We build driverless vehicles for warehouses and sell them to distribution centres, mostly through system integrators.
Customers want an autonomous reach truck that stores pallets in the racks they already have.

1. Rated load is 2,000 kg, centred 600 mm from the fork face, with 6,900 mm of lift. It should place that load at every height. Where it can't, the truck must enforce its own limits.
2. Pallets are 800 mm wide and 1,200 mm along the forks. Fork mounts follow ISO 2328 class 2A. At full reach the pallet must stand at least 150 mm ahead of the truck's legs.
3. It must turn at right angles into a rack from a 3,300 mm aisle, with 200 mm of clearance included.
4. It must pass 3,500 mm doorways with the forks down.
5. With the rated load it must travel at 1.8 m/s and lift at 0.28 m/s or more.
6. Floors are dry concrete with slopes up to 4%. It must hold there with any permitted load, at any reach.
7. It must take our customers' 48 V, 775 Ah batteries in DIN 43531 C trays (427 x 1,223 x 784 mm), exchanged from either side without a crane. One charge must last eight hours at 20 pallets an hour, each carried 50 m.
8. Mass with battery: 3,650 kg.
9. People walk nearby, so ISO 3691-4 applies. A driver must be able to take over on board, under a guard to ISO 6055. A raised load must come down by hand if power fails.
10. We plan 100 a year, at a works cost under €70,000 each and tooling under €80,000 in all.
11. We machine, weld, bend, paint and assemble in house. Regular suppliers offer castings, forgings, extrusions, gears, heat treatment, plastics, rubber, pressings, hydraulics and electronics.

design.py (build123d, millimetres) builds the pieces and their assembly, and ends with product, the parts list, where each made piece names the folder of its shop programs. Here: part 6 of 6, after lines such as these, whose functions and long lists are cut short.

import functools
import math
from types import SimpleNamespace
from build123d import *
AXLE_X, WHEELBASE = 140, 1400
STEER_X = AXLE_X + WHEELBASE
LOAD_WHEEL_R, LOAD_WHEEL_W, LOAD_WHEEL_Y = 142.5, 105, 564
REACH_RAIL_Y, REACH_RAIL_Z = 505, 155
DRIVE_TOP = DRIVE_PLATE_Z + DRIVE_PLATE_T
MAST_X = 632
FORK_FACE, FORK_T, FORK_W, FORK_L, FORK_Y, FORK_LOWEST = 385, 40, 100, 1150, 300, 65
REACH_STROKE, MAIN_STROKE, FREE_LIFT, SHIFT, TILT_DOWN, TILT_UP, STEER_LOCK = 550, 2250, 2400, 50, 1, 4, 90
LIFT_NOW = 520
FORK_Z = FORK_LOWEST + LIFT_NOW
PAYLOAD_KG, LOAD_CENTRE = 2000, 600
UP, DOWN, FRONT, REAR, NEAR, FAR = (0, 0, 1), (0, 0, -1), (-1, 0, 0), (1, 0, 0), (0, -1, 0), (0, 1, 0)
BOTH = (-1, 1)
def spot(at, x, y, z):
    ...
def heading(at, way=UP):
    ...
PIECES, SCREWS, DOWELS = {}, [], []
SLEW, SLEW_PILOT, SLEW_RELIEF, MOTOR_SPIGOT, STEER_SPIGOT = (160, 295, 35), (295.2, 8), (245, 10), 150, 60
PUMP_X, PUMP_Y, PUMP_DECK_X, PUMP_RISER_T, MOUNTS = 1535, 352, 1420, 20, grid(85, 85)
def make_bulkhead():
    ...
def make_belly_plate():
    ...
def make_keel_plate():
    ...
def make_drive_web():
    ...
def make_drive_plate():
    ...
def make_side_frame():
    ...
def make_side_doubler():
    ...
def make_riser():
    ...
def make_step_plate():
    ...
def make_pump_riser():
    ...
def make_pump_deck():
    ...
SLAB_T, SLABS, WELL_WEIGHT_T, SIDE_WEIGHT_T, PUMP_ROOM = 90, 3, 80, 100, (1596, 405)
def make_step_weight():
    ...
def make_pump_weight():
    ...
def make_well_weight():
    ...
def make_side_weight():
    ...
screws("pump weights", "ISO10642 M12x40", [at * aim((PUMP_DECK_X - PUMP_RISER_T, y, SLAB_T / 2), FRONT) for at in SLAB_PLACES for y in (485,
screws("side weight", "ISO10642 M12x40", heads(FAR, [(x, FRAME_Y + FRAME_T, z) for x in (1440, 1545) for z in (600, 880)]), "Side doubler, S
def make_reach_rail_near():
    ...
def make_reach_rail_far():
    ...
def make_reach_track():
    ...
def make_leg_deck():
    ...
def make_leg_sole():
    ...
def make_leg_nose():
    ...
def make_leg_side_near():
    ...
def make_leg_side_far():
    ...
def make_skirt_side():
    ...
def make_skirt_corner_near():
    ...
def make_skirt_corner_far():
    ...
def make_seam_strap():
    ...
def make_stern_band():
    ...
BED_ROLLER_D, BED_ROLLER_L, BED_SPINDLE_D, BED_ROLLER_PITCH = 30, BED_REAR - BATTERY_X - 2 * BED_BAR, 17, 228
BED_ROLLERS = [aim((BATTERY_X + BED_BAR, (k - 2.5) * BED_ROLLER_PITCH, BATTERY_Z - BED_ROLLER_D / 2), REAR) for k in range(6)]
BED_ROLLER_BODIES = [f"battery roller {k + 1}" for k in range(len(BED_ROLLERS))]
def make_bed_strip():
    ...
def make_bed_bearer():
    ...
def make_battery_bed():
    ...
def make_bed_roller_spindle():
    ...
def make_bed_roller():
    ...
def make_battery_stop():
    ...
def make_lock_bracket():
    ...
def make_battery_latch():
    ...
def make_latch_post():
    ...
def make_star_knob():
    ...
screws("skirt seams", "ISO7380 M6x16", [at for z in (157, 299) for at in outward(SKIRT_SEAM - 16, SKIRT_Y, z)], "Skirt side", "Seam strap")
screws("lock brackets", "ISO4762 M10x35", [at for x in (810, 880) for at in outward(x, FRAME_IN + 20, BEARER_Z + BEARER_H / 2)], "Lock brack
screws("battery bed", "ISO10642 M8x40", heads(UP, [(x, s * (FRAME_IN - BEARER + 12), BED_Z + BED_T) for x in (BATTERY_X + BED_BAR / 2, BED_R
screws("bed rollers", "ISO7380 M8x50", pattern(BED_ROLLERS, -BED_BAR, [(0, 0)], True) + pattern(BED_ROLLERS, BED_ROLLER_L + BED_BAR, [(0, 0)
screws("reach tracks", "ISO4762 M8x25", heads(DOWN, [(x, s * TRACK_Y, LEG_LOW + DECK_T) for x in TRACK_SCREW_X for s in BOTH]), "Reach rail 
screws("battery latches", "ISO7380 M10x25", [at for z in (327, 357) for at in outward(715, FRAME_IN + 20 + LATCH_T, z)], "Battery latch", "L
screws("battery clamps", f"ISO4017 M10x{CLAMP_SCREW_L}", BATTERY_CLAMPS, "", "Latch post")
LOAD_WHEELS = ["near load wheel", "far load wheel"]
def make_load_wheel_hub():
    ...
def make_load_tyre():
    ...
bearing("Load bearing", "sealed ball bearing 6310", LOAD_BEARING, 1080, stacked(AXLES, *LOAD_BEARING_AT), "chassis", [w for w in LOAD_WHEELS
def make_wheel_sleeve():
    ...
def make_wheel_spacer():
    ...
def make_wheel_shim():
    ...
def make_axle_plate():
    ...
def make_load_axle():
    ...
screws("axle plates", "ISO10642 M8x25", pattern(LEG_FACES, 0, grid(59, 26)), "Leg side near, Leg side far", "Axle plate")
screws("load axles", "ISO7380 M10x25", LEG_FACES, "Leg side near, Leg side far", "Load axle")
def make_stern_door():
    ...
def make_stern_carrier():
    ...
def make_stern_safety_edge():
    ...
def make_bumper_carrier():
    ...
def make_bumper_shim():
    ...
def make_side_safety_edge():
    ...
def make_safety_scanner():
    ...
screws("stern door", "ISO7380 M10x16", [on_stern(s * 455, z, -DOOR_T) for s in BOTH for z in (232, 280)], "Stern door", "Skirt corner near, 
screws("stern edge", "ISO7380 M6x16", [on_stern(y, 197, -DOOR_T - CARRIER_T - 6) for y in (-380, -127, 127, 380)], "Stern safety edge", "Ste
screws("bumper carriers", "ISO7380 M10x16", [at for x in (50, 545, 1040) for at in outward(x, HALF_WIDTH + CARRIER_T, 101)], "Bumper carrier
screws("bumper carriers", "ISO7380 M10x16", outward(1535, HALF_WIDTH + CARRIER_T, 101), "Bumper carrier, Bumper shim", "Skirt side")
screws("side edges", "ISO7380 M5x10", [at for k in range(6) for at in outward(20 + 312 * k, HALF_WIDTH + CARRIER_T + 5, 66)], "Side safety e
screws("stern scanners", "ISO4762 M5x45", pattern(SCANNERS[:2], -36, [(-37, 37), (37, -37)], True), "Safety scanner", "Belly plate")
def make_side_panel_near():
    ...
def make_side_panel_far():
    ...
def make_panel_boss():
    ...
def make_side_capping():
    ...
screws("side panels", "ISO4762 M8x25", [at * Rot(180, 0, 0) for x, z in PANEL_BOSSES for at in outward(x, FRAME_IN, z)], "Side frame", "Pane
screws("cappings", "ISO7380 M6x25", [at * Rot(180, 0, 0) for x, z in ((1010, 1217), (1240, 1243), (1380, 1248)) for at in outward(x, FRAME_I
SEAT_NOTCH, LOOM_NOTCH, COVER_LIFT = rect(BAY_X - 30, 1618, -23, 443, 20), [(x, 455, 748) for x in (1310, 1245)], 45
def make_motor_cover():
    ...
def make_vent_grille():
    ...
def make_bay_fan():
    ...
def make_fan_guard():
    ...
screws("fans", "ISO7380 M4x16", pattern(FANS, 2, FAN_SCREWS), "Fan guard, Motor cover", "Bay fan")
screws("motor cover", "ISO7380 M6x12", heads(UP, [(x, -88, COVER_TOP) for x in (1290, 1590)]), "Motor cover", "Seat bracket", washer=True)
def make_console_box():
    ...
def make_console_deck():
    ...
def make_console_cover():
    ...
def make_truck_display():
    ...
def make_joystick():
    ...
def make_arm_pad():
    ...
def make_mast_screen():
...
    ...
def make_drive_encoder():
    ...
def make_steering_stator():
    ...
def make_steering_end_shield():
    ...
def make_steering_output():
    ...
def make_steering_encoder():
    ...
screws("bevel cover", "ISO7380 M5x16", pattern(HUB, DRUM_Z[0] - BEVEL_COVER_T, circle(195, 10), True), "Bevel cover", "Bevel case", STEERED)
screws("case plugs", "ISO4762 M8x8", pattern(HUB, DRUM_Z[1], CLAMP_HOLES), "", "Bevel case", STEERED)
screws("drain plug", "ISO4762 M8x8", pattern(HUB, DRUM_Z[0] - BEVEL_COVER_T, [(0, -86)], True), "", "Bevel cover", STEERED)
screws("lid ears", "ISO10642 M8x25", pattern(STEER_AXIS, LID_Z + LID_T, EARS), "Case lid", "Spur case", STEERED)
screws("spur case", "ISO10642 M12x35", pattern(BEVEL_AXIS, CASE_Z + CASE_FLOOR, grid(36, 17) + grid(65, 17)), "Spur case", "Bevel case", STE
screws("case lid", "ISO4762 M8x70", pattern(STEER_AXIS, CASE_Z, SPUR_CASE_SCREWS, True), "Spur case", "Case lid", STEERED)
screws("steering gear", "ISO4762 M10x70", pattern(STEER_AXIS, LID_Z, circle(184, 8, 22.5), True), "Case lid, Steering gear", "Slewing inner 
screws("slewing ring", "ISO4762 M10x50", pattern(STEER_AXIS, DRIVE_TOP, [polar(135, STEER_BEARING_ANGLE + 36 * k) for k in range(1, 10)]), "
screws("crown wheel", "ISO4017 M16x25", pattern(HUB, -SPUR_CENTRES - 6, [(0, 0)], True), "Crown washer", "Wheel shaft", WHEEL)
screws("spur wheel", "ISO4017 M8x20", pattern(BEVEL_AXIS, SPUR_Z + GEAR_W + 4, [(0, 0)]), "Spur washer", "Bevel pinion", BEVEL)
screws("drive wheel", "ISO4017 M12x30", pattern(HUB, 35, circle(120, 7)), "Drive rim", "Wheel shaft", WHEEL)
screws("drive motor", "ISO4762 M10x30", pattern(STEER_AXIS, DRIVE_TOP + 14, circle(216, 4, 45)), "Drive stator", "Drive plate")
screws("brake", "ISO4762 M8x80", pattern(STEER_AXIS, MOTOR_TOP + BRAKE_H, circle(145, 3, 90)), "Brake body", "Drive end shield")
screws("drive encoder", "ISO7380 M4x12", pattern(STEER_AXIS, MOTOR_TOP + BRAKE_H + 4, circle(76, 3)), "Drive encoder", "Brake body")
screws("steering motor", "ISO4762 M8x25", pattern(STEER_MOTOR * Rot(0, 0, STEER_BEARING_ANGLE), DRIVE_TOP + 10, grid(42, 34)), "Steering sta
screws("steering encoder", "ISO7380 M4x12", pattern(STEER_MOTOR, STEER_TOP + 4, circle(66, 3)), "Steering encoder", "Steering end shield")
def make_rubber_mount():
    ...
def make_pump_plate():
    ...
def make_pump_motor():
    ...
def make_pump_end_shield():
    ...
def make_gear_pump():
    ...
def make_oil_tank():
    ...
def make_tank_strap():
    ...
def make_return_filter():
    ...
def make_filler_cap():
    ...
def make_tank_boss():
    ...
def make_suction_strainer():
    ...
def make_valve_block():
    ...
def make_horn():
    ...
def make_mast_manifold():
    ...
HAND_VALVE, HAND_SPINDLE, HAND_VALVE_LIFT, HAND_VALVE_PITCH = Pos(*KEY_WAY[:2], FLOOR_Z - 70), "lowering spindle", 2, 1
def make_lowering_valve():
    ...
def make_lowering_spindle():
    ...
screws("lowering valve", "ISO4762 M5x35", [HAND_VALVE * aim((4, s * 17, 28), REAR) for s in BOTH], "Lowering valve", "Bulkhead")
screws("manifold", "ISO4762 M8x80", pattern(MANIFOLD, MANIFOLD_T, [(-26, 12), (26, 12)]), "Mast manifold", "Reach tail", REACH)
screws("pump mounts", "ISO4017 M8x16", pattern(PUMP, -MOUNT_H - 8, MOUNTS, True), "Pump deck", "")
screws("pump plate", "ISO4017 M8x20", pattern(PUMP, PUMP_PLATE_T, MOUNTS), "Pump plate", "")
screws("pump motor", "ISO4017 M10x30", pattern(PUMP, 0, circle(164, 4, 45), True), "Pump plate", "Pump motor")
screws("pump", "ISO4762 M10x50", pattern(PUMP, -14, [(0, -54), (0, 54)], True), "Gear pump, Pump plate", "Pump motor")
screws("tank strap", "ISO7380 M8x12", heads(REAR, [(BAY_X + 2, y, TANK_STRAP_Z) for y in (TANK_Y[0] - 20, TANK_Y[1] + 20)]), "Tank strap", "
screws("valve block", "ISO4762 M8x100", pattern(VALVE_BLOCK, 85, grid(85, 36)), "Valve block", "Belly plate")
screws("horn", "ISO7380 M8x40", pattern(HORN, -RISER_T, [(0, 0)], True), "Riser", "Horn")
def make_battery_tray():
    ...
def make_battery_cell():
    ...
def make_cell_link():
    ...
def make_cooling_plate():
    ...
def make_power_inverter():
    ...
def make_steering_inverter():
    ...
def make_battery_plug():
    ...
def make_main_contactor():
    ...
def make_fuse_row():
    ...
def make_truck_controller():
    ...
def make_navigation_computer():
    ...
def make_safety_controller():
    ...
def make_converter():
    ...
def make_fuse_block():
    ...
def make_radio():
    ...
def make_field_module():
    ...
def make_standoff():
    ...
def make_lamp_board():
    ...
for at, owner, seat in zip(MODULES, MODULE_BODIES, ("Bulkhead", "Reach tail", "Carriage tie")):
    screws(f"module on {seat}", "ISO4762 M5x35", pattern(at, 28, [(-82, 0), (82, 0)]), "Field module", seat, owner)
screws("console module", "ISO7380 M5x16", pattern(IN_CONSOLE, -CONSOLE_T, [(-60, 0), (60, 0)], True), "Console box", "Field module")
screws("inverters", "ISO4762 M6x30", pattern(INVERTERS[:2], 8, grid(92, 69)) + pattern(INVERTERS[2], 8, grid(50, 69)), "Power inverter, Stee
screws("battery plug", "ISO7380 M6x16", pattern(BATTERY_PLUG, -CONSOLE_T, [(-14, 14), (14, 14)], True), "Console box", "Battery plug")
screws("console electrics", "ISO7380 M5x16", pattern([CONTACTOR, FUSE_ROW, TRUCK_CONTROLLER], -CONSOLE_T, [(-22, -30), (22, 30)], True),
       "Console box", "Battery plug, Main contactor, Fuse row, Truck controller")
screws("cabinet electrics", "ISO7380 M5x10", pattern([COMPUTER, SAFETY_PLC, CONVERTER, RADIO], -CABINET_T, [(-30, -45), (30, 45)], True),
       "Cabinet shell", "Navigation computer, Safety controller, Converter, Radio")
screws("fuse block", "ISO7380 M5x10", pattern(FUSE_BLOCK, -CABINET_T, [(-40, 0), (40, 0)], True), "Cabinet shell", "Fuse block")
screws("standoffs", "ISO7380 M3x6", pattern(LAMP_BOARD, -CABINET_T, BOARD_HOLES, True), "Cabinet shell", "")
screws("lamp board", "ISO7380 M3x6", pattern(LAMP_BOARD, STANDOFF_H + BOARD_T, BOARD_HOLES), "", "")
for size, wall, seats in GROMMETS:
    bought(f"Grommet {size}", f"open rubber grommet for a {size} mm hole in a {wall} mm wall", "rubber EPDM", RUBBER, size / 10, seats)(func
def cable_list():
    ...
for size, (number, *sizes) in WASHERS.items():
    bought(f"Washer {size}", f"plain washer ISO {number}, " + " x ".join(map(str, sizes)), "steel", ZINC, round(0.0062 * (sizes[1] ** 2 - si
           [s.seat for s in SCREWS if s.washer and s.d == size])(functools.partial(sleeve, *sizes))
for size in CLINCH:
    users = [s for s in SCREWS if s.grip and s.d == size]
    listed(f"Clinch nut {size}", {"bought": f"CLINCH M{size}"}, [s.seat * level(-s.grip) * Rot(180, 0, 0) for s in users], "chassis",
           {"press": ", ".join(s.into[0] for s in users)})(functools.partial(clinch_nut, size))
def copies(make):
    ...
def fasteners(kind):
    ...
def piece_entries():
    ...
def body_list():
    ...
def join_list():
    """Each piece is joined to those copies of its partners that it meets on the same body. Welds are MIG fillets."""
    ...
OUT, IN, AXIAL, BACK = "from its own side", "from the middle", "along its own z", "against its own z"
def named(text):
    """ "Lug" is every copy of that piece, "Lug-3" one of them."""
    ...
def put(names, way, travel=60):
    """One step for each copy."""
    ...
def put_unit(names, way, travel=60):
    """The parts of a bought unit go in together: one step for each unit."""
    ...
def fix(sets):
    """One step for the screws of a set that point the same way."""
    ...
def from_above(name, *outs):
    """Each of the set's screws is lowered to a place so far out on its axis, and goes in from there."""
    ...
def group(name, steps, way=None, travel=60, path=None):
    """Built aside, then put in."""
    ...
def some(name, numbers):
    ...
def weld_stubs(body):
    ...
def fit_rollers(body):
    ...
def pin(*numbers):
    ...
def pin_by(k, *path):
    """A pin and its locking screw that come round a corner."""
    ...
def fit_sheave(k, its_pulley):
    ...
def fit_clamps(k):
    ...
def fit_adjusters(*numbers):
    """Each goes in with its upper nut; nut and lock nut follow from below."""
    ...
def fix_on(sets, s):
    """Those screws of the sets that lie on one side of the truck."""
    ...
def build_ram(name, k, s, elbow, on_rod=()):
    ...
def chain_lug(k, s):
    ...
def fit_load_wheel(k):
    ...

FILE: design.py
def order_of_assembly():
    chassis = [
        *put("Bulkhead, Belly plate, Drive web, Drive plate", REAR, 600), *put("Reach rail near, Reach rail far", FRONT), *put("Leg sole", DOWN), *put("Leg deck", UP),
        *put("Keel plate", DOWN), *put("Leg nose, Side frame, Side doubler", OUT, 150), *put("Floor ledge, Riser, Step weight, Step plate, Pump riser, Pump weight, Pump deck", REAR, 600),
        *put("Lug-1, Lug-2, Well weight", UP, 400), *from_above("pump weights", *[60] * 2 * SLABS),
        *put("Leg side near, Leg side far, Skirt side", OUT), *put("Seam strap", REAR, 100), *fix("skirt seams"), *put("Skirt corner near, Skirt corner far, Stern band", REAR, 200),
        *put("Battery stop", FRONT), *put("Bed strip, Bed bearer, Console box", UP, 200),
        *({"put": [nut], "path": [[10, 0, 0], [0, 0, 300]]} for nut in named("Clinch nut 6")[:4]),
        *group("deck", put("Console deck, Clinch nut 5", AXIAL), UP, 200)]
    bevel_shaft = [*put("Bevel pinion, Pinion shim", UP, 140), *put_unit("Pinion bearing inner ring-1, Pinion bearing outer ring-1", UP, 140), *put("Pinion cone spacer, Cup spacer", UP, 140),
                   *put_unit("Pinion bearing inner ring-2, Pinion bearing outer ring-2", UP, 80), *put("Gear spacer", UP)]
    wheel_shaft = [*put("Wheel shaft, Shaft seal-1", NEAR, 130), *put_unit("Wheel bearing inner ring-2, Wheel bearing outer ring-2", NEAR, 130), *put("Wheel cone spacer", NEAR, 130)]
    turntable = [*put("Steering gear, Shaft seal-2, Dowel-1, Dowel-2, Case lid", DOWN), *put_unit("Slewing inner ring, Slewing outer ring", UP), *fix("steering gear")]
    drive_unit = [
        *put("Bevel case", UP), *fix("case plugs"), *group("wheel shaft", wheel_shaft, FAR, 130), *put_unit("Wheel bearing inner ring-1, Wheel bearing outer ring-1", NEAR, 100),
        *group("crown wheel", put("Crown wheel, Crown shim", FAR), NEAR, 80), *put("Crown washer", NEAR, 80), *fix("crown wheel"), *group("bevel shaft", bevel_shaft, UP, 140),
        *put("Bevel cover", NEAR), *fix("bevel cover, drain plug"), *put("Dowel-3, Dowel-4, Spur case", UP), *fix("spur case"), *put("Spur wheel, Spur washer", UP), *fix("spur wheel"),
        *group("turntable", turntable, UP), *fix("case lid, lid ears"), *put("Breather plug", UP), *put_unit("Drive rim, Drive tyre", FAR, 220), *fix("drive wheel")]
    drive_motor = [*put_unit("Drive stator, Drive end shield, Drive rotor", UP), *put("Key 8", FAR), *put("Motor pinion, Circlip 20-1", DOWN),
                   *put_unit("Brake body, Brake disc", UP, 100), *fix("brake"), *put("Drive encoder", UP), *fix("drive encoder")]
    steering_motor = [*put_unit("Steering stator, Steering end shield, Steering output", UP), *put("Steering encoder", UP), *fix("steering encoder")]
    pump = [*put_unit("Pump motor, Pump end shield", UP), *put("Pump plate", DOWN), *fix("pump motor"), *put("Gear pump", DOWN), *fix("pump"), *put("Rubber mount", DOWN), *fix("pump plate")]
    tank = [*put("Oil tank, Tank boss", REAR), *put("Return filter, Filler cap", UP, 200)]
    reach = [*put("Reach base, Reach beam, Reach tail", UP), *put("Upright", OUT), *put("Lug-3, Lug-4", UP, 150), *weld_stubs(REACH), *fit_rollers(REACH),
             *put("Safety scanner-3", DOWN), *put("Mast manifold, Field module-2", FRONT), *fix("front scanner"), *from_above("module on Reach tail", 70, 70), *from_above("manifold", 145, 145),
             *put_unit("Stop station, Stop station head", OUT), *fix("stop stations")]
    shift = [*put("Fork bar-2, Shift stile, Fork bar-1", UP), *put("Shift rod lug", REAR)]
    tilt = [*put("Tilt plate, Shift barrel lug, Tilt rib, " + some("Lug", range(5, 13)), REAR, 80), *put("Inclinometer", REAR), *fix("inclinometer"), *put("Bearing block-1, Bearing block-3", UP),
            *put("Bearing block-2, Bearing block-4", DOWN), *group("shift frame", shift, FRONT), *fix("bearing blocks"), *put("Grease nipple", AXIAL, 10),
            *put_unit("Shift barrel, Shift rod", FRONT), *pin(9, 10)]
    carriage = [
        *put("Carriage front, Carriage lug", REAR), *put("Carriage side", OUT), *put("Carriage tie", FRONT), *put("Tilt shelf", DOWN), *weld_stubs(CARRIAGE), *put("Tilt anchor", REAR),
        *put("Pivot bush", OUT), *put("Carriage valve", REAR), *put("Field module-3", FRONT), *fix("carriage valve, module on Carriage tie"),
        *put("Chain anchor-3, Chain anchor-4", REAR), *fix("anchors on Carriage lug"), *fit_clamps(4),
        *put_unit("Tilt barrel, Tilt rod", FRONT, 220), *pin(3, 4), *group("tilt frame", tilt, FRONT, 100),
        *pin_by(5, [0, 75, 0], [-18, 0, 0], [0, 0, -300]), *pin_by(6, [0, -75, 0], [-18, 0, 0], [0, 0, -300]),
        *pin(7, 8), *fit_rollers(CARRIAGE)]
    crosshead = [*put("Crosshead, Sheave stub-3, Sheave stub-4", AXIAL), *fit_sheave(3, "Hose pulley-2"), *fit_sheave(4, "Hose pulley-3"), *put("Chain keeper", UP), *fix("chain keeper")]
    inner = [
        *put("Inner foot plate, Inner rail", FRONT), *put("Inner tie, Hose tie", REAR), *put("Free ram seat, Seat gusset, Free ram yoke", FRONT, 160), *weld_stubs(INNER), *fit_rollers(INNER),
        *group("fork carriage", carriage, UP, 2650), *put("Overrun stop-1, Overrun stop-2", IN), *fix("stops on Inner rail"), *fit_adjusters(3, 4), *fit_clamps(3),
        *group("free ram", build_ram("Free ram", 1, 0, 3, put("Stop tube", UP, 1500)), UP, 1400), *fix("Free ram foot"), *group("crosshead", crosshead, FRONT, 200), *fix("crosshead"),
        *put("Wire encoder-3", FRONT, 150), *fix("encoder on Inner tie")]
    middle = [*put("Middle tie, Middle spacer, Middle rail", FRONT), *put("Hood cheek, Head rib-3, Head rib-4", OUT), *put("Hood", UP), *put("Sheave hanger, Hood gusset", DOWN, 140), *put("Sheave stub-1, Sheave stub-2", AXIAL),
              *put("Ram bracket, Bracket gusset", FRONT), *weld_stubs(MIDDLE), *fit_rollers(MIDDLE), *fit_sheave(1, "Hose pulley-1"), *fit_sheave(2, "Lift pulley"),
              *put("Overrun stop-3, Overrun stop-4", IN), *fix("stops on Middle rail, hood bolts")]
    mast = [
        *put("Head beam, Head shelf", FRONT), *put("Head plate, Head rib-1, Head rib-2", OUT), *put("Outer rail", FRONT, 160), *put("Mast duct, Tie bar", REAR), *put("Mast pad, Trunnion, Foot boss, Ram foot, Strap arm", OUT),
        *put("Ram gusset", FRONT), *put("Duct bush-1, Duct bush-2", DOWN), *put("Duct bush-3, Duct bush-4", UP), *fix("duct screws, head screws"),
        *fit_clamps(1), *put("Lift clamp", AXIAL), *fix("lift clamp"),
        *fit_adjusters(1, 2), *put("Wire encoder-2", UP, 120), *fix("encoder on Head shelf"), *group("middle frame", middle, UP, 3100),
        *group("near ram", build_ram("Side ram", 1, -1, 1) + put("Ram stay-1", UP, 120), FRONT, 170), *group("far ram", build_ram("Side ram", 2, 1, 2) + put("Ram stay-2", UP, 120), FRONT, 170),
        *fix("Side ram foot, ram tops, ram stays"), *put(some("Pipe clamp", range(1, 7)), OUT), *put("Ram pipe, Pipe union", DOWN, 16),
        *put(some("Pipe clamp", range(7, 13)), OUT), *fix("pipe clamps"),
        *group("inner frame", inner, DOWN, 3100), *chain_lug(1, -1), *chain_lug(2, 1), *put("Wire arm", UP), *fix("chain lugs, wire arm"),
        *fit_clamps(2), *put("Hose junction", REAR), *fix("hose junction")]
    cover = [*put("Motor cover, Vent grille, Fan guard", AXIAL), *put("Bay fan", BACK), *fix("fans")]
    console = [*put("Console cover, Truck display, Joystick, Arm pad", AXIAL), *fix("console controls")]
    arm = [*put("Arm hub, Arm tube", REAR), *put("Arm housing", (ARM_PATH[2][0] - ARM_PATH[1][0], 0, ARM_PATH[2][1] - ARM_PATH[1][1]), 80), *put("Steering armrest", FRONT), *fix("armrest")]
    roof = [*put("Roof beam, Roof slat, Cabinet slat, Roof nose", FRONT), *put("Roof side", OUT), *put("Roof deck, Lamp bridge, Laser post, Laser table", UP), *put("Roof bow, Grommet 14, Grommet 24", DOWN, 100),
            *put_unit("Beacon base, Beacon lens", OUT, 100), *put("Aerial", UP), *put_unit("Blue spot housing, Blue spot lens", UP), *fix("beacons, aerial, blue spot"), *put("Sign plate", REAR), *fix("sign"),
            *put("Rear camera", DOWN, 100), *fix("rear camera"), *put("Levelling pillar", UP), *group("laser", [*put("Laser plate", UP), *put_unit("Laser body, Laser head", UP), *fix("laser")], UP), *fix("laser plate")]
    ends = [step for k, way in ((1, NEAR), (2, FAR)) for step in group(f"cabinet end {k}", put(f"Cabinet end-{k}, " + some("Clinch nut 6", range(4 + k, 13, 2)), AXIAL), way)]
    cabinet = [*put("Cabinet shell", UP), *({"put": [nut], "path": [[0, 0, -10], [0, 1100, 0]]} for nut in named("Clinch nut 4")), *ends,
               *put("Fascia, Operator panel", AXIAL), *fix("fascia"), *put("Key switch-1, Stop button-1", AXIAL), *put("Panel nut-1, Panel nut-2", BACK, 45),
               *put("Navigation computer, Safety controller, Converter, Fuse block, Radio, Standoff, Lamp board", UP, 160), *fix("cabinet electrics, fuse block, standoffs, lamp board"),
               *put("Cabinet lid, Grommet 20, Grommet 40", UP), *fix("cabinet lid"), *put("Cabinet hanger", OUT), *fix("cabinet hangers")]

    def fork(k, s):
        return [*put_unit(f"Fork-{k}, Upper hook-{k}, Lower hook-{k}", REAR), *group(f"load post {k}", put(f"Post foot-{k}, Load post-{k}, Post cap-{k}", UP), UP),
                *put(f"Pallet flap-{k}", FRONT), *fix_on("load posts, load post ties, pallet flaps", s)]

    def panel(which, k):
        return put(f"Side panel {which}, " + some("Panel boss", range(k, 9, 2)), IN)

    return [
        *group("chassis", chassis), *put("Side weight", UP, 1000), *fix("side weight"),
        *fit_load_wheel(1), *fit_load_wheel(2), *fix("axle plates, load axles"), *put("Reach track", IN), *fix("reach tracks"),
        *put("Grommet 25", DOWN), *put_unit("Reach barrel, Reach rod", FRONT, 400), *pin_by(1, [0, 250, 0], [0, 0, -300]), *put("Wire encoder-1, Field module-1", REAR), *fix("encoder on Bulkhead"),
        {"put": ["Lowering valve-1", "Lowering spindle-1"], "path": [[0, 0, -20], [80, 0, 0], [0, 0, 1000]]},
        *({"put": step["put"], "path": [[80, 0, 0], [0, 0, 1000]]} for step in fix("module on Bulkhead, lowering valve")),
        *group("tank", tank, UP, 1200), {"put": ["Suction strainer-1"], "path": [[146, 0, 0], [0, -PUMP_Y, 0], [0, 0, -300]]},
        *group("drive unit", drive_unit, DOWN, 520), *fix("slewing ring"), *put("Seat prop", UP), *fix("seat prop"),
        *put("Tank strap", UP, 200), *fix("tank strap"), *put("Cooling plate, Power inverter, Steering inverter", UP, 200), *fix("inverters"),
        *group("steering motor", steering_motor, UP, 120), *fix("steering motor"), *put("Steering pinion, Circlip 20-2", DOWN),
        *group("drive motor", drive_motor, UP, 400), *fix("drive motor"), *group("pump", pump, UP, 500), *fix("pump mounts"),
        *put("Valve block", UP, 400), *put("Horn", FRONT), *put("Safety scanner-1, Safety scanner-2", DOWN), *fix("valve block, horn, stern scanners"),
        *put("Grommet 16", REAR), *put("Battery plug", FRONT), {"put": fix("battery plug")[0]["put"], "path": [[60, 0, 0], [0, 0, 300]]},
        *put("Main contactor, Fuse row, Truck controller", UP, 200), {"put": ["Field module-4"], "path": [[35, 0, 0], [0, 0, 300]]}, *fix("console electrics, console module"),
        *group("reach carriage", reach, FRONT, 1250), *pin_by(2, [0, -95, 0], [600, 0, 0], [0, 0, 1300]),
        *group("mast", mast, UP, 1000), *put("Trunnion cap", UP), *put("Mast shim", FRONT, 200), *fix("trunnion caps, mast foot"),
        *group("roller bed", [*put("Battery bed", UP), *put_unit("Bed roller spindle, Bed roller", UP), *fix("bed rollers")], NEAR, 1300), *fix("battery bed"),
        {"put": [*named("Battery tray"), *named("Battery cell"), *named("Cell link")], "from": list(NEAR), "travel": 1300},
        *put("Lock bracket", OUT), *fix("lock brackets"), *group("near latch", put("Battery latch-1, Latch post-1", IN), NEAR), *group("far latch", put("Battery latch-2, Latch post-2", IN), FAR),
        *fix("battery latches, battery clamps"), *put("Star knob", FRONT),
        *group("near post", put("Guard post near, Post tube-1, Grab handle", FAR), UP, 420), *group("far post", put("Guard post far, Post tube-2", NEAR), UP, 420), *fix("guard feet, guard soles, guard plugs"),
        *put("Side capping", OUT), *fix("cappings"), *group("near panel", panel("near", 1), NEAR, 160), *group("far panel", panel("far", 2), FAR, 160), *from_above("side panels", 75, 75, *[45] * 5, 129),
        {"put": ["Floor plate-1"], "path": [[0, 0, 60], [0, 12, 0], [8, 0, 0], [0, 0, 900]]}, *put("Pedal", UP), *put("Step tread", REAR, 200),
        *fix("floor, pedals, step tread"), *put("Key switch-2", AXIAL), {"put": ["Panel nut-4"], "path": [[-70, 0, 0], [0, 0, 300]]},
        *group("console", console, UP), *fix("console cover"), *put("Mast screen", UP, 100), *fix("mast screen"),
        *put("Dash bracket, Stop button-2", UP), *put("Panel nut-3", DOWN), *fix("dash bracket"), *put("Seat bracket", UP, 100), *fix("seat bracket"),
        *put_unit("Seat suspension, Seat cushion, Seat back", UP),
        {"put": fix("seat")[0]["put"], "path": [[0, 0, 22], [0, -500, 0], [0, 0, 600]]}, *put("Arm foot", REAR), *fix("arm foot, arm stop"),
        *put("Arm washer", REAR), *group("steering arm", arm, REAR), *put("Arm spring, Arm pivot", REAR), *fix("arm pivot"),
        *group("motor cover", cover, path=[[0, 0, COVER_LIFT], [650, 0, 0]]), *fix("motor cover"),
        *group("stern door", put("Stern door, Stern carrier", REAR), REAR), *fix("stern door"), *put("Stern safety edge", REAR), *fix("stern edge"),
        *put("Bumper shim, Bumper carrier", OUT), *fix("bumper carriers"), *put("Side safety edge", OUT), *fix("side edges"),
        *put("Sounder", FAR), *fix("sounder"), *group("roof", roof, UP, 120), *fix("guard roof"), *group("cabinet", cabinet, DOWN), *fix("cabinet"),
        *put_unit("Strap receiver, Strap end, Strap root, Strap cassette", UP, 100), *fix("strap cassettes, strap receivers"),
        *group("near fork", fork(1, -1), NEAR, 230), *group("far fork", fork(2, 1), FAR, 230), *put_unit("Latch body, Latch pin", UP),
        *put("Pallet camera", AXIAL), *fix("fork stops, camera")]


def hinge(name, on, moves, at, axis, **more):
    return {"name": name, "type": "hinge", "on": on, "moves": moves, "at": list(at), "axis": list(axis), **more}


def slide(name, on, moves, at, axis, low, high, **more):
    return {"name": name, "type": "slide", "on": on, "moves": moves, "at": list(at), "axis": list(axis), "range": [low, high], **more}


if __name__ == "__main__":
    assembly = Compound(children=[
        *copies(make_bulkhead),  # Bulkhead
        *copies(make_belly_plate),  # Belly plate
        *copies(make_keel_plate),  # Keel plate
        *copies(make_drive_web),  # Drive web
        *copies(make_drive_plate),  # Drive plate
        *copies(make_side_frame),  # Side frame
        *copies(make_side_doubler),  # Side doubler
        *copies(make_riser),  # Riser
        *copies(make_step_plate),  # Step plate
        *copies(make_pump_riser),  # Pump riser
        *copies(make_pump_deck),  # Pump deck
        *copies(make_step_weight),  # Step weight
        *copies(make_pump_weight),  # Pump weight
        *copies(make_well_weight),  # Well weight
        *copies(make_side_weight),  # Side weight
        *copies(make_reach_rail_near),  # Reach rail near
        *copies(make_reach_rail_far),  # Reach rail far
        *copies(make_reach_track),  # Reach track
        *copies(make_leg_deck),  # Leg deck
        *copies(make_leg_sole),  # Leg sole
        *copies(make_leg_nose),  # Leg nose
        *copies(make_leg_side_near),  # Leg side near
        *copies(make_leg_side_far),  # Leg side far
        *copies(make_skirt_side),  # Skirt side
        *copies(make_skirt_corner_near),  # Skirt corner near
        *copies(make_skirt_corner_far),  # Skirt corner far
        *copies(make_seam_strap),  # Seam strap
        *copies(make_stern_band),  # Stern band
        *copies(make_bed_strip),  # Bed strip
        *copies(make_bed_bearer),  # Bed bearer
        *copies(make_battery_bed),  # Battery bed
        *copies(make_bed_roller_spindle),  # Bed roller spindle
        *copies(make_bed_roller),  # Bed roller
        *copies(make_battery_stop),  # Battery stop
        *copies(make_lock_bracket),  # Lock bracket
        *copies(make_battery_latch),  # Battery latch
        *copies(make_latch_post),  # Latch post
        *copies(make_star_knob),  # Star knob
        *copies(make_load_wheel_hub),  # Load wheel hub
        *copies(make_load_tyre),  # Load tyre
        *copies(PIECES["Load bearing inner ring"].make),  # Load bearing inner ring
        *copies(PIECES["Load bearing outer ring"].make),  # Load bearing outer ring
        *copies(make_wheel_sleeve),  # Wheel sleeve
        *copies(make_wheel_spacer),  # Wheel spacer
        *copies(make_wheel_shim),  # Wheel shim
        *copies(make_axle_plate),  # Axle plate
        *copies(make_load_axle),  # Load axle
        *copies(make_stern_door),  # Stern door
        *copies(make_stern_carrier),  # Stern carrier
        *copies(make_stern_safety_edge),  # Stern safety edge
        *copies(make_bumper_carrier),  # Bumper carrier
        *copies(make_bumper_shim),  # Bumper shim
        *copies(make_side_safety_edge),  # Side safety edge
        *copies(make_safety_scanner),  # Safety scanner
        *copies(make_side_panel_near),  # Side panel near
        *copies(make_side_panel_far),  # Side panel far
        *copies(make_panel_boss),  # Panel boss
        *copies(make_side_capping),  # Side capping
        *copies(make_motor_cover),  # Motor cover
        *copies(make_vent_grille),  # Vent grille
        *copies(make_bay_fan),  # Bay fan
        *copies(make_fan_guard),  # Fan guard
        *copies(make_console_box),  # Console box
        *copies(make_console_deck),  # Console deck
        *copies(make_console_cover),  # Console cover
        *copies(make_truck_display),  # Truck display
        *copies(make_joystick),  # Joystick
        *copies(make_arm_pad),  # Arm pad
        *copies(make_mast_screen),  # Mast screen
        *copies(make_dash_bracket),  # Dash bracket
        *copies(make_seat_bracket),  # Seat bracket
        *copies(make_seat_prop),  # Seat prop
        *copies(make_seat_suspension),  # Seat suspension
        *copies(make_seat_cushion),  # Seat cushion
        *copies(make_seat_back),  # Seat back
        *copies(make_arm_foot),  # Arm foot
        *copies(make_arm_washer),  # Arm washer
        *copies(make_arm_hub),  # Arm hub
        *copies(make_arm_spring),  # Arm spring
        *copies(make_arm_pivot),  # Arm pivot
        *copies(make_arm_tube),  # Arm tube
        *copies(make_arm_housing),  # Arm housing
        *copies(make_steering_armrest),  # Steering armrest
        *copies(make_floor_ledge),  # Floor ledge
        *copies(make_floor_plate),  # Floor plate
        *copies(make_step_tread),  # Step tread
        *copies(make_pedal),  # Pedal
        *copies(make_guard_post_near),  # Guard post near
        *copies(make_guard_post_far),  # Guard post far
        *copies(make_post_tube),  # Post tube
        *copies(make_grab_handle),  # Grab handle
        *copies(make_roof_beam),  # Roof beam
        *copies(make_roof_side),  # Roof side
        *copies(make_roof_nose),  # Roof nose
        *copies(make_roof_slat),  # Roof slat
        *copies(make_cabinet_slat),  # Cabinet slat
        *copies(make_roof_bow),  # Roof bow
        *copies(make_roof_deck),  # Roof deck
        *copies(make_sign_plate),  # Sign plate
        *copies(make_lamp_bridge),  # Lamp bridge
        *copies(make_laser_post),  # Laser post
        *copies(make_laser_table),  # Laser table
        *copies(make_levelling_pillar),  # Levelling pillar
        *copies(make_laser_plate),  # Laser plate
        *copies(make_laser_body),  # Laser body
        *copies(make_laser_head),  # Laser head
        *copies(make_beacon_base),  # Beacon base
        *copies(make_beacon_lens),  # Beacon lens
        *copies(make_blue_spot_housing),  # Blue spot housing
        *copies(make_blue_spot_lens),  # Blue spot lens
        *copies(make_aerial),  # Aerial
        *copies(make_rear_camera),  # Rear camera
        *copies(make_sounder),  # Sounder
        *copies(make_cabinet_shell),  # Cabinet shell
        *copies(make_cabinet_end),  # Cabinet end
        *copies(make_cabinet_lid),  # Cabinet lid
        *copies(make_cabinet_hanger),  # Cabinet hanger
        *copies(make_fascia),  # Fascia
        *copies(make_operator_panel),  # Operator panel
        *copies(make_key_switch),  # Key switch
        *copies(make_stop_button),  # Stop button
        *copies(make_panel_nut),  # Panel nut
        *copies(make_roller_stub),  # Roller stub
        *copies(make_plug_shim),  # Plug shim
        *copies(make_wear_plug),  # Wear plug
        *copies(PIECES["Reach roller inner ring"].make),  # Reach roller inner ring
        *copies(PIECES["Reach roller outer ring"].make),  # Reach roller outer ring
        *copies(PIECES["Roller inner ring"].make),  # Roller inner ring
        *copies(PIECES["Roller outer ring"].make),  # Roller outer ring
        *copies(make_circlip_45),  # Circlip 45
        *copies(make_lug),  # Lug
        *copies(make_shift_barrel_lug),  # Shift barrel lug
        *copies(make_shift_rod_lug),  # Shift rod lug
        *copies(make_tilt_anchor),  # Tilt anchor
        *copies(make_clevis_pin),  # Clevis pin
        *copies(make_reach_barrel),  # Reach barrel
        *copies(make_reach_rod),  # Reach rod
        *copies(make_tilt_barrel),  # Tilt barrel
        *copies(make_tilt_rod),  # Tilt rod
        *copies(make_shift_barrel),  # Shift barrel
        *copies(make_shift_rod),  # Shift rod
        *copies(make_upright),  # Upright
        *copies(make_trunnion_cap),  # Trunnion cap
        *copies(make_reach_base),  # Reach base
        *copies(make_reach_beam),  # Reach beam
        *copies(make_reach_tail),  # Reach tail
        *copies(make_stop_station),  # Stop station
        *copies(make_stop_station_head),  # Stop station head
        *copies(make_outer_rail),  # Outer rail
        *copies(make_mast_duct),  # Mast duct
        *copies(make_duct_bush),  # Duct bush
        *copies(make_tie_bar),  # Tie bar
        *copies(make_head_plate),  # Head plate
        *copies(make_head_rib),  # Head rib
        *copies(make_head_beam),  # Head beam
        *copies(make_head_shelf),  # Head shelf
        *copies(make_mast_pad),  # Mast pad
        *copies(make_trunnion),  # Trunnion
        *copies(make_foot_boss),  # Foot boss
        *copies(make_mast_shim),  # Mast shim
        *copies(make_ram_foot),  # Ram foot
        *copies(make_ram_gusset),  # Ram gusset
        *copies(make_ram_stay),  # Ram stay
        *copies(make_middle_rail),  # Middle rail
        *copies(make_middle_spacer),  # Middle spacer
        *copies(make_middle_tie),  # Middle tie
        *copies(make_hood),  # Hood
        *copies(make_hood_cheek),  # Hood cheek
        *copies(make_sheave_hanger),  # Sheave hanger
        *copies(make_hood_gusset),  # Hood gusset
        *copies(make_ram_bracket),  # Ram bracket
        *copies(make_bracket_gusset),  # Bracket gusset
        *copies(make_inner_rail),  # Inner rail
        *copies(make_inner_foot_plate),  # Inner foot plate
        *copies(make_inner_tie),  # Inner tie
        *copies(make_wire_arm),  # Wire arm
        *copies(make_overrun_stop),  # Overrun stop
        *copies(make_free_ram_seat),  # Free ram seat
        *copies(make_seat_gusset),  # Seat gusset
        *copies(make_free_ram_yoke),  # Free ram yoke

        *copies(make_chain_lug),  # Chain lug
        *copies(make_crosshead),  # Crosshead
        *copies(make_chain_keeper),  # Chain keeper
        *copies(make_sheave_stub),  # Sheave stub
        *copies(make_sheave),  # Sheave

        *copies(PIECES["Sheave bearing inner ring"].make),  # Sheave bearing inner ring
        *copies(PIECES["Sheave bearing outer ring"].make),  # Sheave bearing outer ring
        *copies(make_circlip_35),  # Circlip 35
        *copies(make_hose_pulley),  # Hose pulley
        *copies(make_lift_pulley),  # Lift pulley
        *copies(make_pulley_washer),  # Pulley washer
        *copies(make_hose_clamp),  # Hose clamp
        *copies(make_lift_clamp),  # Lift clamp
        *copies(make_lead_clamp),  # Lead clamp
        *copies(make_hose_tie),  # Hose tie
        *copies(make_hose_junction),  # Hose junction
        *copies(make_chain_anchor),  # Chain anchor
        *copies(make_chain_adjuster),  # Chain adjuster
        *copies(make_adjuster_nut),  # Adjuster nut
        *copies(PIECES["Side ram barrel"].make),  # Side ram barrel
        *copies(PIECES["Side ram base"].make),  # Side ram base
        *copies(PIECES["Side ram collar"].make),  # Side ram collar
        *copies(PIECES["Side ram gland"].make),  # Side ram gland
        *copies(PIECES["Side ram piston"].make),  # Side ram piston
        *copies(PIECES["Side ram rod"].make),  # Side ram rod
        *copies(PIECES["Side ram seal"].make),  # Side ram seal
        *copies(PIECES["Side ram guide ring"].make),  # Side ram guide ring
        *copies(PIECES["Side ram wiper"].make),  # Side ram wiper
        *copies(PIECES["Side ram O ring"].make),  # Side ram O ring
        *copies(PIECES["Free ram barrel"].make),  # Free ram barrel
        *copies(PIECES["Free ram base"].make),  # Free ram base
        *copies(PIECES["Free ram collar"].make),  # Free ram collar
        *copies(PIECES["Free ram gland"].make),  # Free ram gland
        *copies(PIECES["Free ram piston"].make),  # Free ram piston
        *copies(PIECES["Free ram rod"].make),  # Free ram rod
        *copies(PIECES["Free ram seal"].make),  # Free ram seal
        *copies(PIECES["Free ram guide ring"].make),  # Free ram guide ring
        *copies(PIECES["Free ram wiper"].make),  # Free ram wiper
        *copies(PIECES["Free ram O ring"].make),  # Free ram O ring
        *copies(make_stop_tube),  # Stop tube
        *copies(make_port_seal),  # Port seal
        *copies(make_port_elbow),  # Port elbow
        *copies(make_ram_pipe),  # Ram pipe
        *copies(make_pipe_union),  # Pipe union
        *copies(make_pipe_clamp),  # Pipe clamp
        *copies(make_carriage_side),  # Carriage side
        *copies(make_pivot_bush),  # Pivot bush
        *copies(make_carriage_front),  # Carriage front
        *copies(make_carriage_tie),  # Carriage tie
        *copies(make_carriage_lug),  # Carriage lug
        *copies(make_tilt_shelf),  # Tilt shelf
        *copies(make_tilt_plate),  # Tilt plate
        *copies(make_tilt_rib),  # Tilt rib
        *copies(make_fork_bar),  # Fork bar
        *copies(make_shift_stile),  # Shift stile
        *copies(make_bearing_block),  # Bearing block
        *copies(make_grease_nipple),  # Grease nipple
        *copies(make_fork),  # Fork
        *copies(make_upper_hook),  # Upper hook
        *copies(make_lower_hook),  # Lower hook
        *copies(make_latch_body),  # Latch body
        *copies(make_latch_pin),  # Latch pin
        *copies(make_post_foot),  # Post foot
        *copies(make_load_post),  # Load post
        *copies(make_post_cap),  # Post cap
        *copies(make_pallet_camera),  # Pallet camera
        *copies(make_pallet_flap),  # Pallet flap
        *copies(make_carriage_valve),  # Carriage valve
        *copies(make_inclinometer),  # Inclinometer
        *copies(make_wire_encoder),  # Wire encoder
        *copies(make_strap_arm),  # Strap arm
        *copies(make_strap_receiver),  # Strap receiver
        *copies(make_strap_cassette),  # Strap cassette
        *copies(make_strap_end),  # Strap end
        *copies(make_strap_root),  # Strap root
        *copies(make_bevel_case),  # Bevel case
        *copies(make_bevel_cover),  # Bevel cover
        *copies(make_spur_case),  # Spur case
        *copies(make_dowel),  # Dowel
        *copies(make_breather_plug),  # Breather plug
        *copies(make_case_lid),  # Case lid
        *copies(make_steering_gear),  # Steering gear
        *copies(make_steering_pinion),  # Steering pinion
        *copies(make_motor_pinion),  # Motor pinion
        *copies(make_spur_wheel),  # Spur wheel
        *copies(make_bevel_pinion),  # Bevel pinion
        *copies(make_crown_wheel),  # Crown wheel
        *copies(make_pinion_shim),  # Pinion shim
        *copies(make_crown_shim),  # Crown shim
        *copies(make_wheel_shaft),  # Wheel shaft
        *copies(make_crown_washer),  # Crown washer
        *copies(make_spur_washer),  # Spur washer
        *copies(make_cup_spacer),  # Cup spacer
        *copies(make_pinion_cone_spacer),  # Pinion cone spacer
        *copies(make_wheel_cone_spacer),  # Wheel cone spacer
        *copies(make_gear_spacer),  # Gear spacer
        *copies(make_wheel_bearing_outer_ring),  # Wheel bearing outer ring
        *copies(make_wheel_bearing_inner_ring),  # Wheel bearing inner ring
        *copies(make_pinion_bearing_outer_ring),  # Pinion bearing outer ring
        *copies(make_pinion_bearing_inner_ring),  # Pinion bearing inner ring
        *copies(PIECES["Slewing inner ring"].make),  # Slewing inner ring
        *copies(PIECES["Slewing outer ring"].make),  # Slewing outer ring
        *copies(make_shaft_seal),  # Shaft seal
        *copies(make_key_8),  # Key 8
        *copies(make_circlip_20),  # Circlip 20
        *copies(make_drive_rim),  # Drive rim
        *copies(make_drive_tyre),  # Drive tyre
        *copies(make_drive_stator),  # Drive stator
        *copies(make_drive_end_shield),  # Drive end shield
        *copies(make_drive_rotor),  # Drive rotor
        *copies(make_brake_body),  # Brake body
        *copies(make_brake_disc),  # Brake disc
        *copies(make_drive_encoder),  # Drive encoder
        *copies(make_steering_stator),  # Steering stator
        *copies(make_steering_end_shield),  # Steering end shield
        *copies(make_steering_output),  # Steering output
        *copies(make_steering_encoder),  # Steering encoder
        *copies(make_rubber_mount),  # Rubber mount
        *copies(make_pump_plate),  # Pump plate
        *copies(make_pump_motor),  # Pump motor
        *copies(make_pump_end_shield),  # Pump end shield
        *copies(make_gear_pump),  # Gear pump
        *copies(make_oil_tank),  # Oil tank
        *copies(make_tank_strap),  # Tank strap
        *copies(make_return_filter),  # Return filter
        *copies(make_filler_cap),  # Filler cap
        *copies(make_tank_boss),  # Tank boss
        *copies(make_suction_strainer),  # Suction strainer
        *copies(make_valve_block),  # Valve block
        *copies(make_horn),  # Horn
        *copies(make_mast_manifold),  # Mast manifold
        *copies(make_lowering_valve),  # Lowering valve
        *copies(make_lowering_spindle),  # Lowering spindle
        *copies(make_battery_tray),  # Battery tray
        *copies(make_battery_cell),  # Battery cell
        *copies(make_cell_link),  # Cell link
        *copies(make_cooling_plate),  # Cooling plate
        *copies(make_power_inverter),  # Power inverter
        *copies(make_steering_inverter),  # Steering inverter
        *copies(make_battery_plug),  # Battery plug
        *copies(make_main_contactor),  # Main contactor
        *copies(make_fuse_row),  # Fuse row
        *copies(make_truck_controller),  # Truck controller
        *copies(make_navigation_computer),  # Navigation computer
        *copies(make_safety_controller),  # Safety controller
        *copies(make_converter),  # Converter
        *copies(make_fuse_block),  # Fuse block
        *copies(make_radio),  # Radio
        *copies(make_field_module),  # Field module
        *copies(make_standoff),  # Standoff
        *copies(make_lamp_board),  # Lamp board
        *copies(PIECES["Grommet 16"].make),  # Grommet 16
        *copies(PIECES["Grommet 25"].make),  # Grommet 25
        *copies(PIECES["Grommet 20"].make),  # Grommet 20
        *copies(PIECES["Grommet 40"].make),  # Grommet 40
        *copies(PIECES["Grommet 24"].make),  # Grommet 24
        *copies(PIECES["Grommet 14"].make),  # Grommet 14
        *copies(PIECES["Washer 4"].make),  # Washer 4
        *copies(PIECES["Washer 5"].make),  # Washer 5
        *copies(PIECES["Washer 6"].make),  # Washer 6
        *copies(PIECES["Washer 10"].make),  # Washer 10
        *copies(PIECES["Clinch nut 4"].make),  # Clinch nut 4
        *copies(PIECES["Clinch nut 5"].make),  # Clinch nut 5
        *copies(PIECES["Clinch nut 6"].make),  # Clinch nut 6
        *fasteners("ISO10642 M12x35"),  # Screw ISO10642 M12x35
        *fasteners("ISO10642 M12x40"),  # Screw ISO10642 M12x40
        *fasteners("ISO10642 M12x55"),  # Screw ISO10642 M12x55
        *fasteners("ISO10642 M8x25"),  # Screw ISO10642 M8x25
        *fasteners("ISO10642 M8x40"),  # Screw ISO10642 M8x40
        *fasteners("ISO10642 M8x55"),  # Screw ISO10642 M8x55
        *fasteners("ISO4017 M10x30"),  # Screw ISO4017 M10x30
        *fasteners("ISO4017 M10x80"),  # Screw ISO4017 M10x80
        *fasteners("ISO4017 M12x30"),  # Screw ISO4017 M12x30
        *fasteners("ISO4017 M12x70"),  # Screw ISO4017 M12x70
        *fasteners("ISO4017 M16x140"),  # Screw ISO4017 M16x140
        *fasteners("ISO4017 M16x25"),  # Screw ISO4017 M16x25
        *fasteners("ISO4017 M16x60"),  # Screw ISO4017 M16x60
        *fasteners("ISO4017 M8x16"),  # Screw ISO4017 M8x16
        *fasteners("ISO4017 M8x20"),  # Screw ISO4017 M8x20
        *fasteners("ISO4762 M10x20"),  # Screw ISO4762 M10x20
        *fasteners("ISO4762 M10x30"),  # Screw ISO4762 M10x30
        *fasteners("ISO4762 M10x35"),  # Screw ISO4762 M10x35
        *fasteners("ISO4762 M10x50"),  # Screw ISO4762 M10x50
        *fasteners("ISO4762 M10x70"),  # Screw ISO4762 M10x70
        *fasteners("ISO4762 M12x20"),  # Screw ISO4762 M12x20
        *fasteners("ISO4762 M12x45"),  # Screw ISO4762 M12x45
        *fasteners("ISO4762 M12x60"),  # Screw ISO4762 M12x60
        *fasteners("ISO4762 M12x70"),  # Screw ISO4762 M12x70
        *fasteners("ISO4762 M16x45"),  # Screw ISO4762 M16x45
        *fasteners("ISO4762 M16x70"),  # Screw ISO4762 M16x70
        *fasteners("ISO4762 M3x8"),  # Screw ISO4762 M3x8
        *fasteners("ISO4762 M5x35"),  # Screw ISO4762 M5x35
        *fasteners("ISO4762 M5x45"),  # Screw ISO4762 M5x45
        *fasteners("ISO4762 M6x30"),  # Screw ISO4762 M6x30
        *fasteners("ISO4762 M6x35"),  # Screw ISO4762 M6x35
        *fasteners("ISO4762 M6x50"),  # Screw ISO4762 M6x50
        *fasteners("ISO4762 M8x100"),  # Screw ISO4762 M8x100
        *fasteners("ISO4762 M8x25"),  # Screw ISO4762 M8x25
        *fasteners("ISO4762 M8x70"),  # Screw ISO4762 M8x70
        *fasteners("ISO4762 M8x8"),  # Screw ISO4762 M8x8
        *fasteners("ISO4762 M8x80"),  # Screw ISO4762 M8x80
        *fasteners("ISO7380 M10x16"),  # Screw ISO7380 M10x16
        *fasteners("ISO7380 M10x25"),  # Screw ISO7380 M10x25
        *fasteners("ISO7380 M3x6"),  # Screw ISO7380 M3x6
        *fasteners("ISO7380 M4x12"),  # Screw ISO7380 M4x12
        *fasteners("ISO7380 M4x16"),  # Screw ISO7380 M4x16
        *fasteners("ISO7380 M5x10"),  # Screw ISO7380 M5x10
        *fasteners("ISO7380 M5x16"),  # Screw ISO7380 M5x16
        *fasteners("ISO7380 M5x20"),  # Screw ISO7380 M5x20
        *fasteners("ISO7380 M6x12"),  # Screw ISO7380 M6x12
        *fasteners("ISO7380 M6x16"),  # Screw ISO7380 M6x16
        *fasteners("ISO7380 M6x20"),  # Screw ISO7380 M6x20
        *fasteners("ISO7380 M6x25"),  # Screw ISO7380 M6x25
        *fasteners("ISO7380 M6x35"),  # Screw ISO7380 M6x35
        *fasteners("ISO7380 M6x45"),  # Screw ISO7380 M6x45
        *fasteners("ISO7380 M8x12"),  # Screw ISO7380 M8x12
        *fasteners("ISO7380 M8x20"),  # Screw ISO7380 M8x20
        *fasteners("ISO7380 M8x40"),  # Screw ISO7380 M8x40
        *fasteners("ISO7380 M8x50"),  # Screw ISO7380 M8x50
    ])

    product = {
        "name": "Autonomous reach truck",
        "yearly": 100,
        "pieces": piece_entries(),
        "bodies": body_list(),
        "joins": join_list(),
        "joints": [
            hinge("steer", "chassis", STEERED, (STEER_X, 0, SLEW_Z + SLEW[2] / 2), UP, range=[-STEER_LOCK, STEER_LOCK]),
            hinge("drive", STEERED, WHEEL, HUB.position, FAR),
            slide("reach", "chassis", REACH, (MAST_X, 0, REACH_RAIL_Z), FRONT, 0, REACH_STROKE),
            slide("main lift", REACH, MIDDLE, (MAST_X, 0, RAM_FOOT), UP, 0, MAIN_STROKE),
            slide("inner lift", MIDDLE, INNER, (MAST_X, 0, RAM_FOOT), UP, -UNDERRUN, MAIN_STROKE + OVERRUN),
            slide("free lift", INNER, CARRIAGE, (MAST_X, 0, FORK_Z + PIVOT_Z), UP, -LIFT_NOW, FREE_LIFT - LIFT_NOW + OVERRUN),
            slide("free ram", INNER, CROSSHEAD, (FREE_RAM_X, 0, CLAMP_Z), UP, -FREE_RAM.out, FREE_RAM.stroke - FREE_RAM.out),
            hinge("tilt", CARRIAGE, TILT, (PIVOT_X, 0, FORK_Z + PIVOT_Z), FAR, range=[-TILT_DOWN, TILT_UP]),
            slide("sideshift", TILT, FORKS, SHIFT_RAM.position, FAR, -SHIFT, SHIFT),
            *(slide(body, FORKS, body, at.position, UP, 0, LATCH_TRAVEL, holds_by=[f"Latch body-{k}", f"Latch pin-{k}"]) for k, body, at in zip((1, 2), LATCH_BODIES, LATCHES)),
            {"name": HAND_SPINDLE, "type": "screw", "on": "chassis", "moves": HAND_SPINDLE, "at": list(spot(HAND_VALVE, 0, 0, 43)), "axis": list(UP), "pitch": HAND_VALVE_PITCH,
             "range": [0, 360 * HAND_VALVE_LIFT / HAND_VALVE_PITCH], "holds_by": ["Lowering valve-1", "Lowering spindle-1"]},
            hinge(BEVEL, STEERED, BEVEL, spot(BEVEL_AXIS, 0, 0, CASE_Z), UP),
            hinge(ROTOR, STEERED, ROTOR, (STEER_X, 0, DRIVE_TOP), UP),
            hinge(STEER_ROTOR, "chassis", STEER_ROTOR, spot(STEER_MOTOR, 0, 0, DRIVE_TOP), UP),
            hinge(ARM, "chassis", ARM, spot(ARM_PIVOT, 0, 0, ARM_WASHER_T + ARM_FOOT_T / 2), REAR, range=[0, ARM_FOLD], holds_by=["Arm spring-1", "Arm hub-1"]),
            *(hinge(body, "chassis", body, spot(at, 0, 0, BED_ROLLER_L / 2), REAR) for body, at in zip(BED_ROLLER_BODIES, BED_ROLLERS)),
            *(hinge(body, "chassis", body, (AXLE_X, s * LOAD_WHEEL_Y, LOAD_WHEEL_R), FAR) for body, s in zip(LOAD_WHEELS, BOTH)),
            *(hinge(barrel, on, barrel, at.position, heading(at), range=[-2, 2]) for (on, barrel, _, _), at, _, _ in CYLINDERS),
            *(slide(piston, barrel, piston, at.position, heading(at, REAR), *run) for (_, barrel, piston, _), at, _, run in CYLINDERS),
            *(hinge(body, on, body, spot(at, 0, 0, SHEAVE_W / 2), FAR) for body, on, at in zip(SHEAVES, SHEAVE_CARRIERS, SHEAVE_STUBS)),
            *(hinge(body, on, body, spot(at, 0, 0, PULLEY_HUB / 2), FAR) for body, on, at in zip(PULLEYS, SHEAVE_CARRIERS, PULLEY_SEATS)),
            *(hinge(body, on, body, spot(at, 0, 0, STUB_COLLAR + ROLLER[2] / 2), FAR) for body, on, at in zip(ROLLER_BODIES, STUB_BODIES, STUBS))],
        "stops": [{"joint": "reach", "at": at, "between": ["Reach rod-1", "Reach barrel-1"]} for at in (0, REACH_STROKE)]
                 + [{"joint": ARM, "at": at, "between": ["Arm hub-1", next(s.copy for s in SCREWS if s.set == "arm stop")]} for at in (0, ARM_FOLD)]
                 + [{"joint": body, "at": at, "between": [f"Latch pin-{k}", f"Latch body-{k}"]} for k, body in enumerate(LATCH_BODIES, 1) for at in (0, LATCH_TRAVEL)]
                 + [{"joint": "sideshift", "at": s * SHIFT, "between": ["Shift rod-1", "Shift barrel-1"]} for s in BOTH]
                 + [{"joint": "main lift", "at": 0, "between": ["Side ram piston-1", "Side ram base-1"]},
                    {"joint": "main lift", "at": MAIN_STROKE, "between": ["Side ram piston-1", "Side ram gland-1"]},
                    {"joint": "inner lift", "at": -UNDERRUN, "between": ["Chain lug-1", "Middle tie-1"]},
                    {"joint": "inner lift", "at": MAIN_STROKE + OVERRUN, "between": ["Roller outer ring-7", "Overrun stop-3"]},
                    {"joint": "free lift", "at": FREE_LIFT - LIFT_NOW + OVERRUN, "between": ["Roller outer ring-11", "Overrun stop-1"]},
                    {"joint": "free ram", "at": -FREE_RAM.out, "between": ["Free ram piston-1", "Free ram base-1"]},
                    {"joint": "free ram", "at": FREE_RAM.stroke - FREE_RAM.out, "between": ["Stop tube-1", "Free ram gland-1"]}],
        "loops": [{"between": list(bodies[2:]), "at": list(spot(at, length, 0, 0)), "axis": list(heading(at))} for bodies, at, length, _ in CYLINDERS],
        "couples": [
            {"follows": BEVEL, "drive": "drive", "ratio": -BEVEL_RATIO, "between": ["Bevel pinion-1", "Crown wheel-1"], "unit": True},
            {"follows": ROTOR, "drive": BEVEL, "ratio": -SPUR_TEETH[1] / SPUR_TEETH[0], "between": ["Motor pinion-1", "Spur wheel-1"]},
            {"follows": STEER_ROTOR, "drive": "steer", "ratio": -STEER_TEETH[1] / STEER_TEETH[0], "between": ["Steering pinion-1", "Steering gear-1"]},
            # Each of these is drawn by a pair of leaf chains
            {"follows": "inner lift", "drive": "main lift", "ratio": 1, "cable": True},
            {"follows": "free lift", "drive": "free ram", "ratio": 2, "cable": True}],
        "rolls": {"along": list(REAR), "wheels": [["drive", "Drive tyre-1"], [LOAD_WHEELS[0], "Load tyre-1"], [LOAD_WHEELS[1], "Load tyre-2"]], "driven_by": "drive"},
        # Rated at 190 bar on the lift and 150 bar elsewhere; peak at the relief valves' 210 and 180 bar. Reach and sideshift are rated on their rod sides,
        # tilt on the side that raises the load. Main lift and tilt have two cylinders each, and a cylinder's "brake" is its lock valve
        "drives": [
            {"joint": "drive", "by": ["Drive stator-1", "Drive rotor-1"], "rated": 600, "peak": 1300, "speed": 645, "brake": True, "with": "steer"},
            {"joint": "steer", "by": ["Steering stator-1", "Steering output-1"], "rated": 470, "peak": 700, "speed": 60},
            {"joint": "reach", "by": ["Reach barrel-1", "Reach rod-1"], "rated": 11700, "peak": 14100, "speed": 200, "brake": True},
            {"joint": "main lift", "by": ["Side ram barrel-1", "Side ram rod-1"], "rated": 60400, "peak": 66700, "speed": 160, "brake": True},
            {"joint": "free ram", "by": ["Free ram barrel-1", "Free ram rod-1"], "rated": 59200, "peak": 65400, "speed": 160, "brake": True},
            {"joint": "tilt", "by": ["Tilt barrel-1", "Tilt rod-1"], "rated": 18700, "peak": 22400, "speed": 2, "brake": True},
            {"joint": "sideshift", "by": ["Shift barrel-1", "Shift rod-1"], "rated": 23700, "peak": 28500, "speed": 80, "brake": True}],
        "tools": [{"on": "Fork-1", "at": [FORK_FACE - LOAD_CENTRE, 0, FORK_Z], "payload_kg": PAYLOAD_KG}],
        "carries": [{"on": ["Fork-1", "Fork-2"], "newtons": round(PAYLOAD_KG * 9.81)}, {"on": ["Seat cushion-1"], "newtons": 1000}],
        # Supply rails: 48 V 775 Ah battery, isolated from the frame, on 70 mm2 to the battery plug, then through the main contactor to the fuse row:
        #   355 A for the pump inverter (280 A at 15% duty) and 250 A for the traction inverter, on 50 mm2; 50 A for the steering inverter, on 10 mm2.
        #   From the contactor's live stud a 15 A fuse feeds the converter in the roof cabinet. Its 24 V 20 A rail goes to the fuse block beside it: 3 A for the
        #   safety controller, 5 A for computer and laser, 2 A for the radio, 3 A for the lamp board, and 20 A on 2 x 4 mm2 down the roof loom to the fuse row.
        #   From there each has a fuse and a two-core lead of its own: truck controller and the inverters' logic 4 A; on 1.5 mm2 to the modules' power plugs,
        #   console 3 A (0.8 A drawn), bay 10 A (5.1 A, with the horn 8.1) and tail 7.5 A (3.8 A with the carriage). No CAN lead carries a module's load.
        # Motors: traction and pump motor on three 35 mm2 phase cables each from their inverters; steering motor on one four-core cable from its inverter.
        # Brake: 24 V straight from a two-channel output of the bay module; it closes without current. Main contactor: coil and mirror contact on the console module.
        # Encoders: each motor's own sensor on a lead to its inverter. The drive's safety encoder has its own lead to the safety controller's speed monitor, and the
        #   steering's safety encoder one to the console module; three draw-wire encoders and the inclinometer are on CAN.
        #   If the lift pressure falls or the forks stand still while it lowers, the controller shuts the stage valves before a chain can slacken.
        # Sensors: pedals, stern scanners and the loop of safety edges on the bay module; front scanner and stop stations on the tail module; flaps, pallet
        #   cameras and inclinometer on the carriage module, whose mast lead has 2 x 1.5 mm2 from the tail module's second power plug and a CAN pair;
        #   dash stop on the console module; console key on the truck controller; seat switch on the pump inverter; navigation laser and rear camera on the computer's Ethernet.
        # Valves: valve block and horn on the bay module, stage valves on the tail module, tilt and sideshift solenoids on the carriage module.
        # Beacons, blue spot and sounder: outputs of the lamp board. Two bay fans, 24 V 0.4 A each: the traction inverter's fan output.
        # Four stop buttons, the edges and the scanners reach the safety controller on two channels, the fascia's button by its own lead and the rest by
        #   the safety modules, on a bus that passes no inverter: controller, console, bay, tail, carriage. It drops the three inverters' safe torque off
        #   (a lead each from the console module), the main contactor and the brake by the modules' outputs, which also fall if its telegrams fail.
        "cables": cable_list(),
        "order": order_of_assembly(),
        "show": [{"move": {"steer": 60, "tilt": 3}, "seconds": 0.7}, {"move": {"steer": 0}, "seconds": 0.5}, {"move": {"drive": -200}, "seconds": 1},
                 {"move": {"free ram": FREE_RAM.stroke - FREE_RAM.out}, "seconds": 1.2}, {"move": {"main lift": 700}, "seconds": 1},
                 {"move": {"reach": REACH_STROKE, "sideshift": 40, "tilt": 0}, "seconds": 1}, {"move": {"main lift": 640}, "seconds": 0.4},
                 {"move": {"reach": 0, "sideshift": 0}, "seconds": 0.8}, {"move": {"main lift": 0}, "seconds": 0.7}, {"move": {"free ram": 0, "drive": 0}, "seconds": 1.2}],
        "spec": {"grams": 3650000, "volts": 48,
                 # Each side ram takes 15 l/min through its pipe and elbow, the free ram 30 through its elbow; the valves are in the bought blocks.
                 "flows": [{"of": "oil", "bar": 210, "in": list(inlet), "out": list(spot(port, 0, 0, -10)), "bore": 7} for inlet, port in zip(RAM_INLETS, SIDE_RAM.ports + FREE_RAM.ports)]},
    }
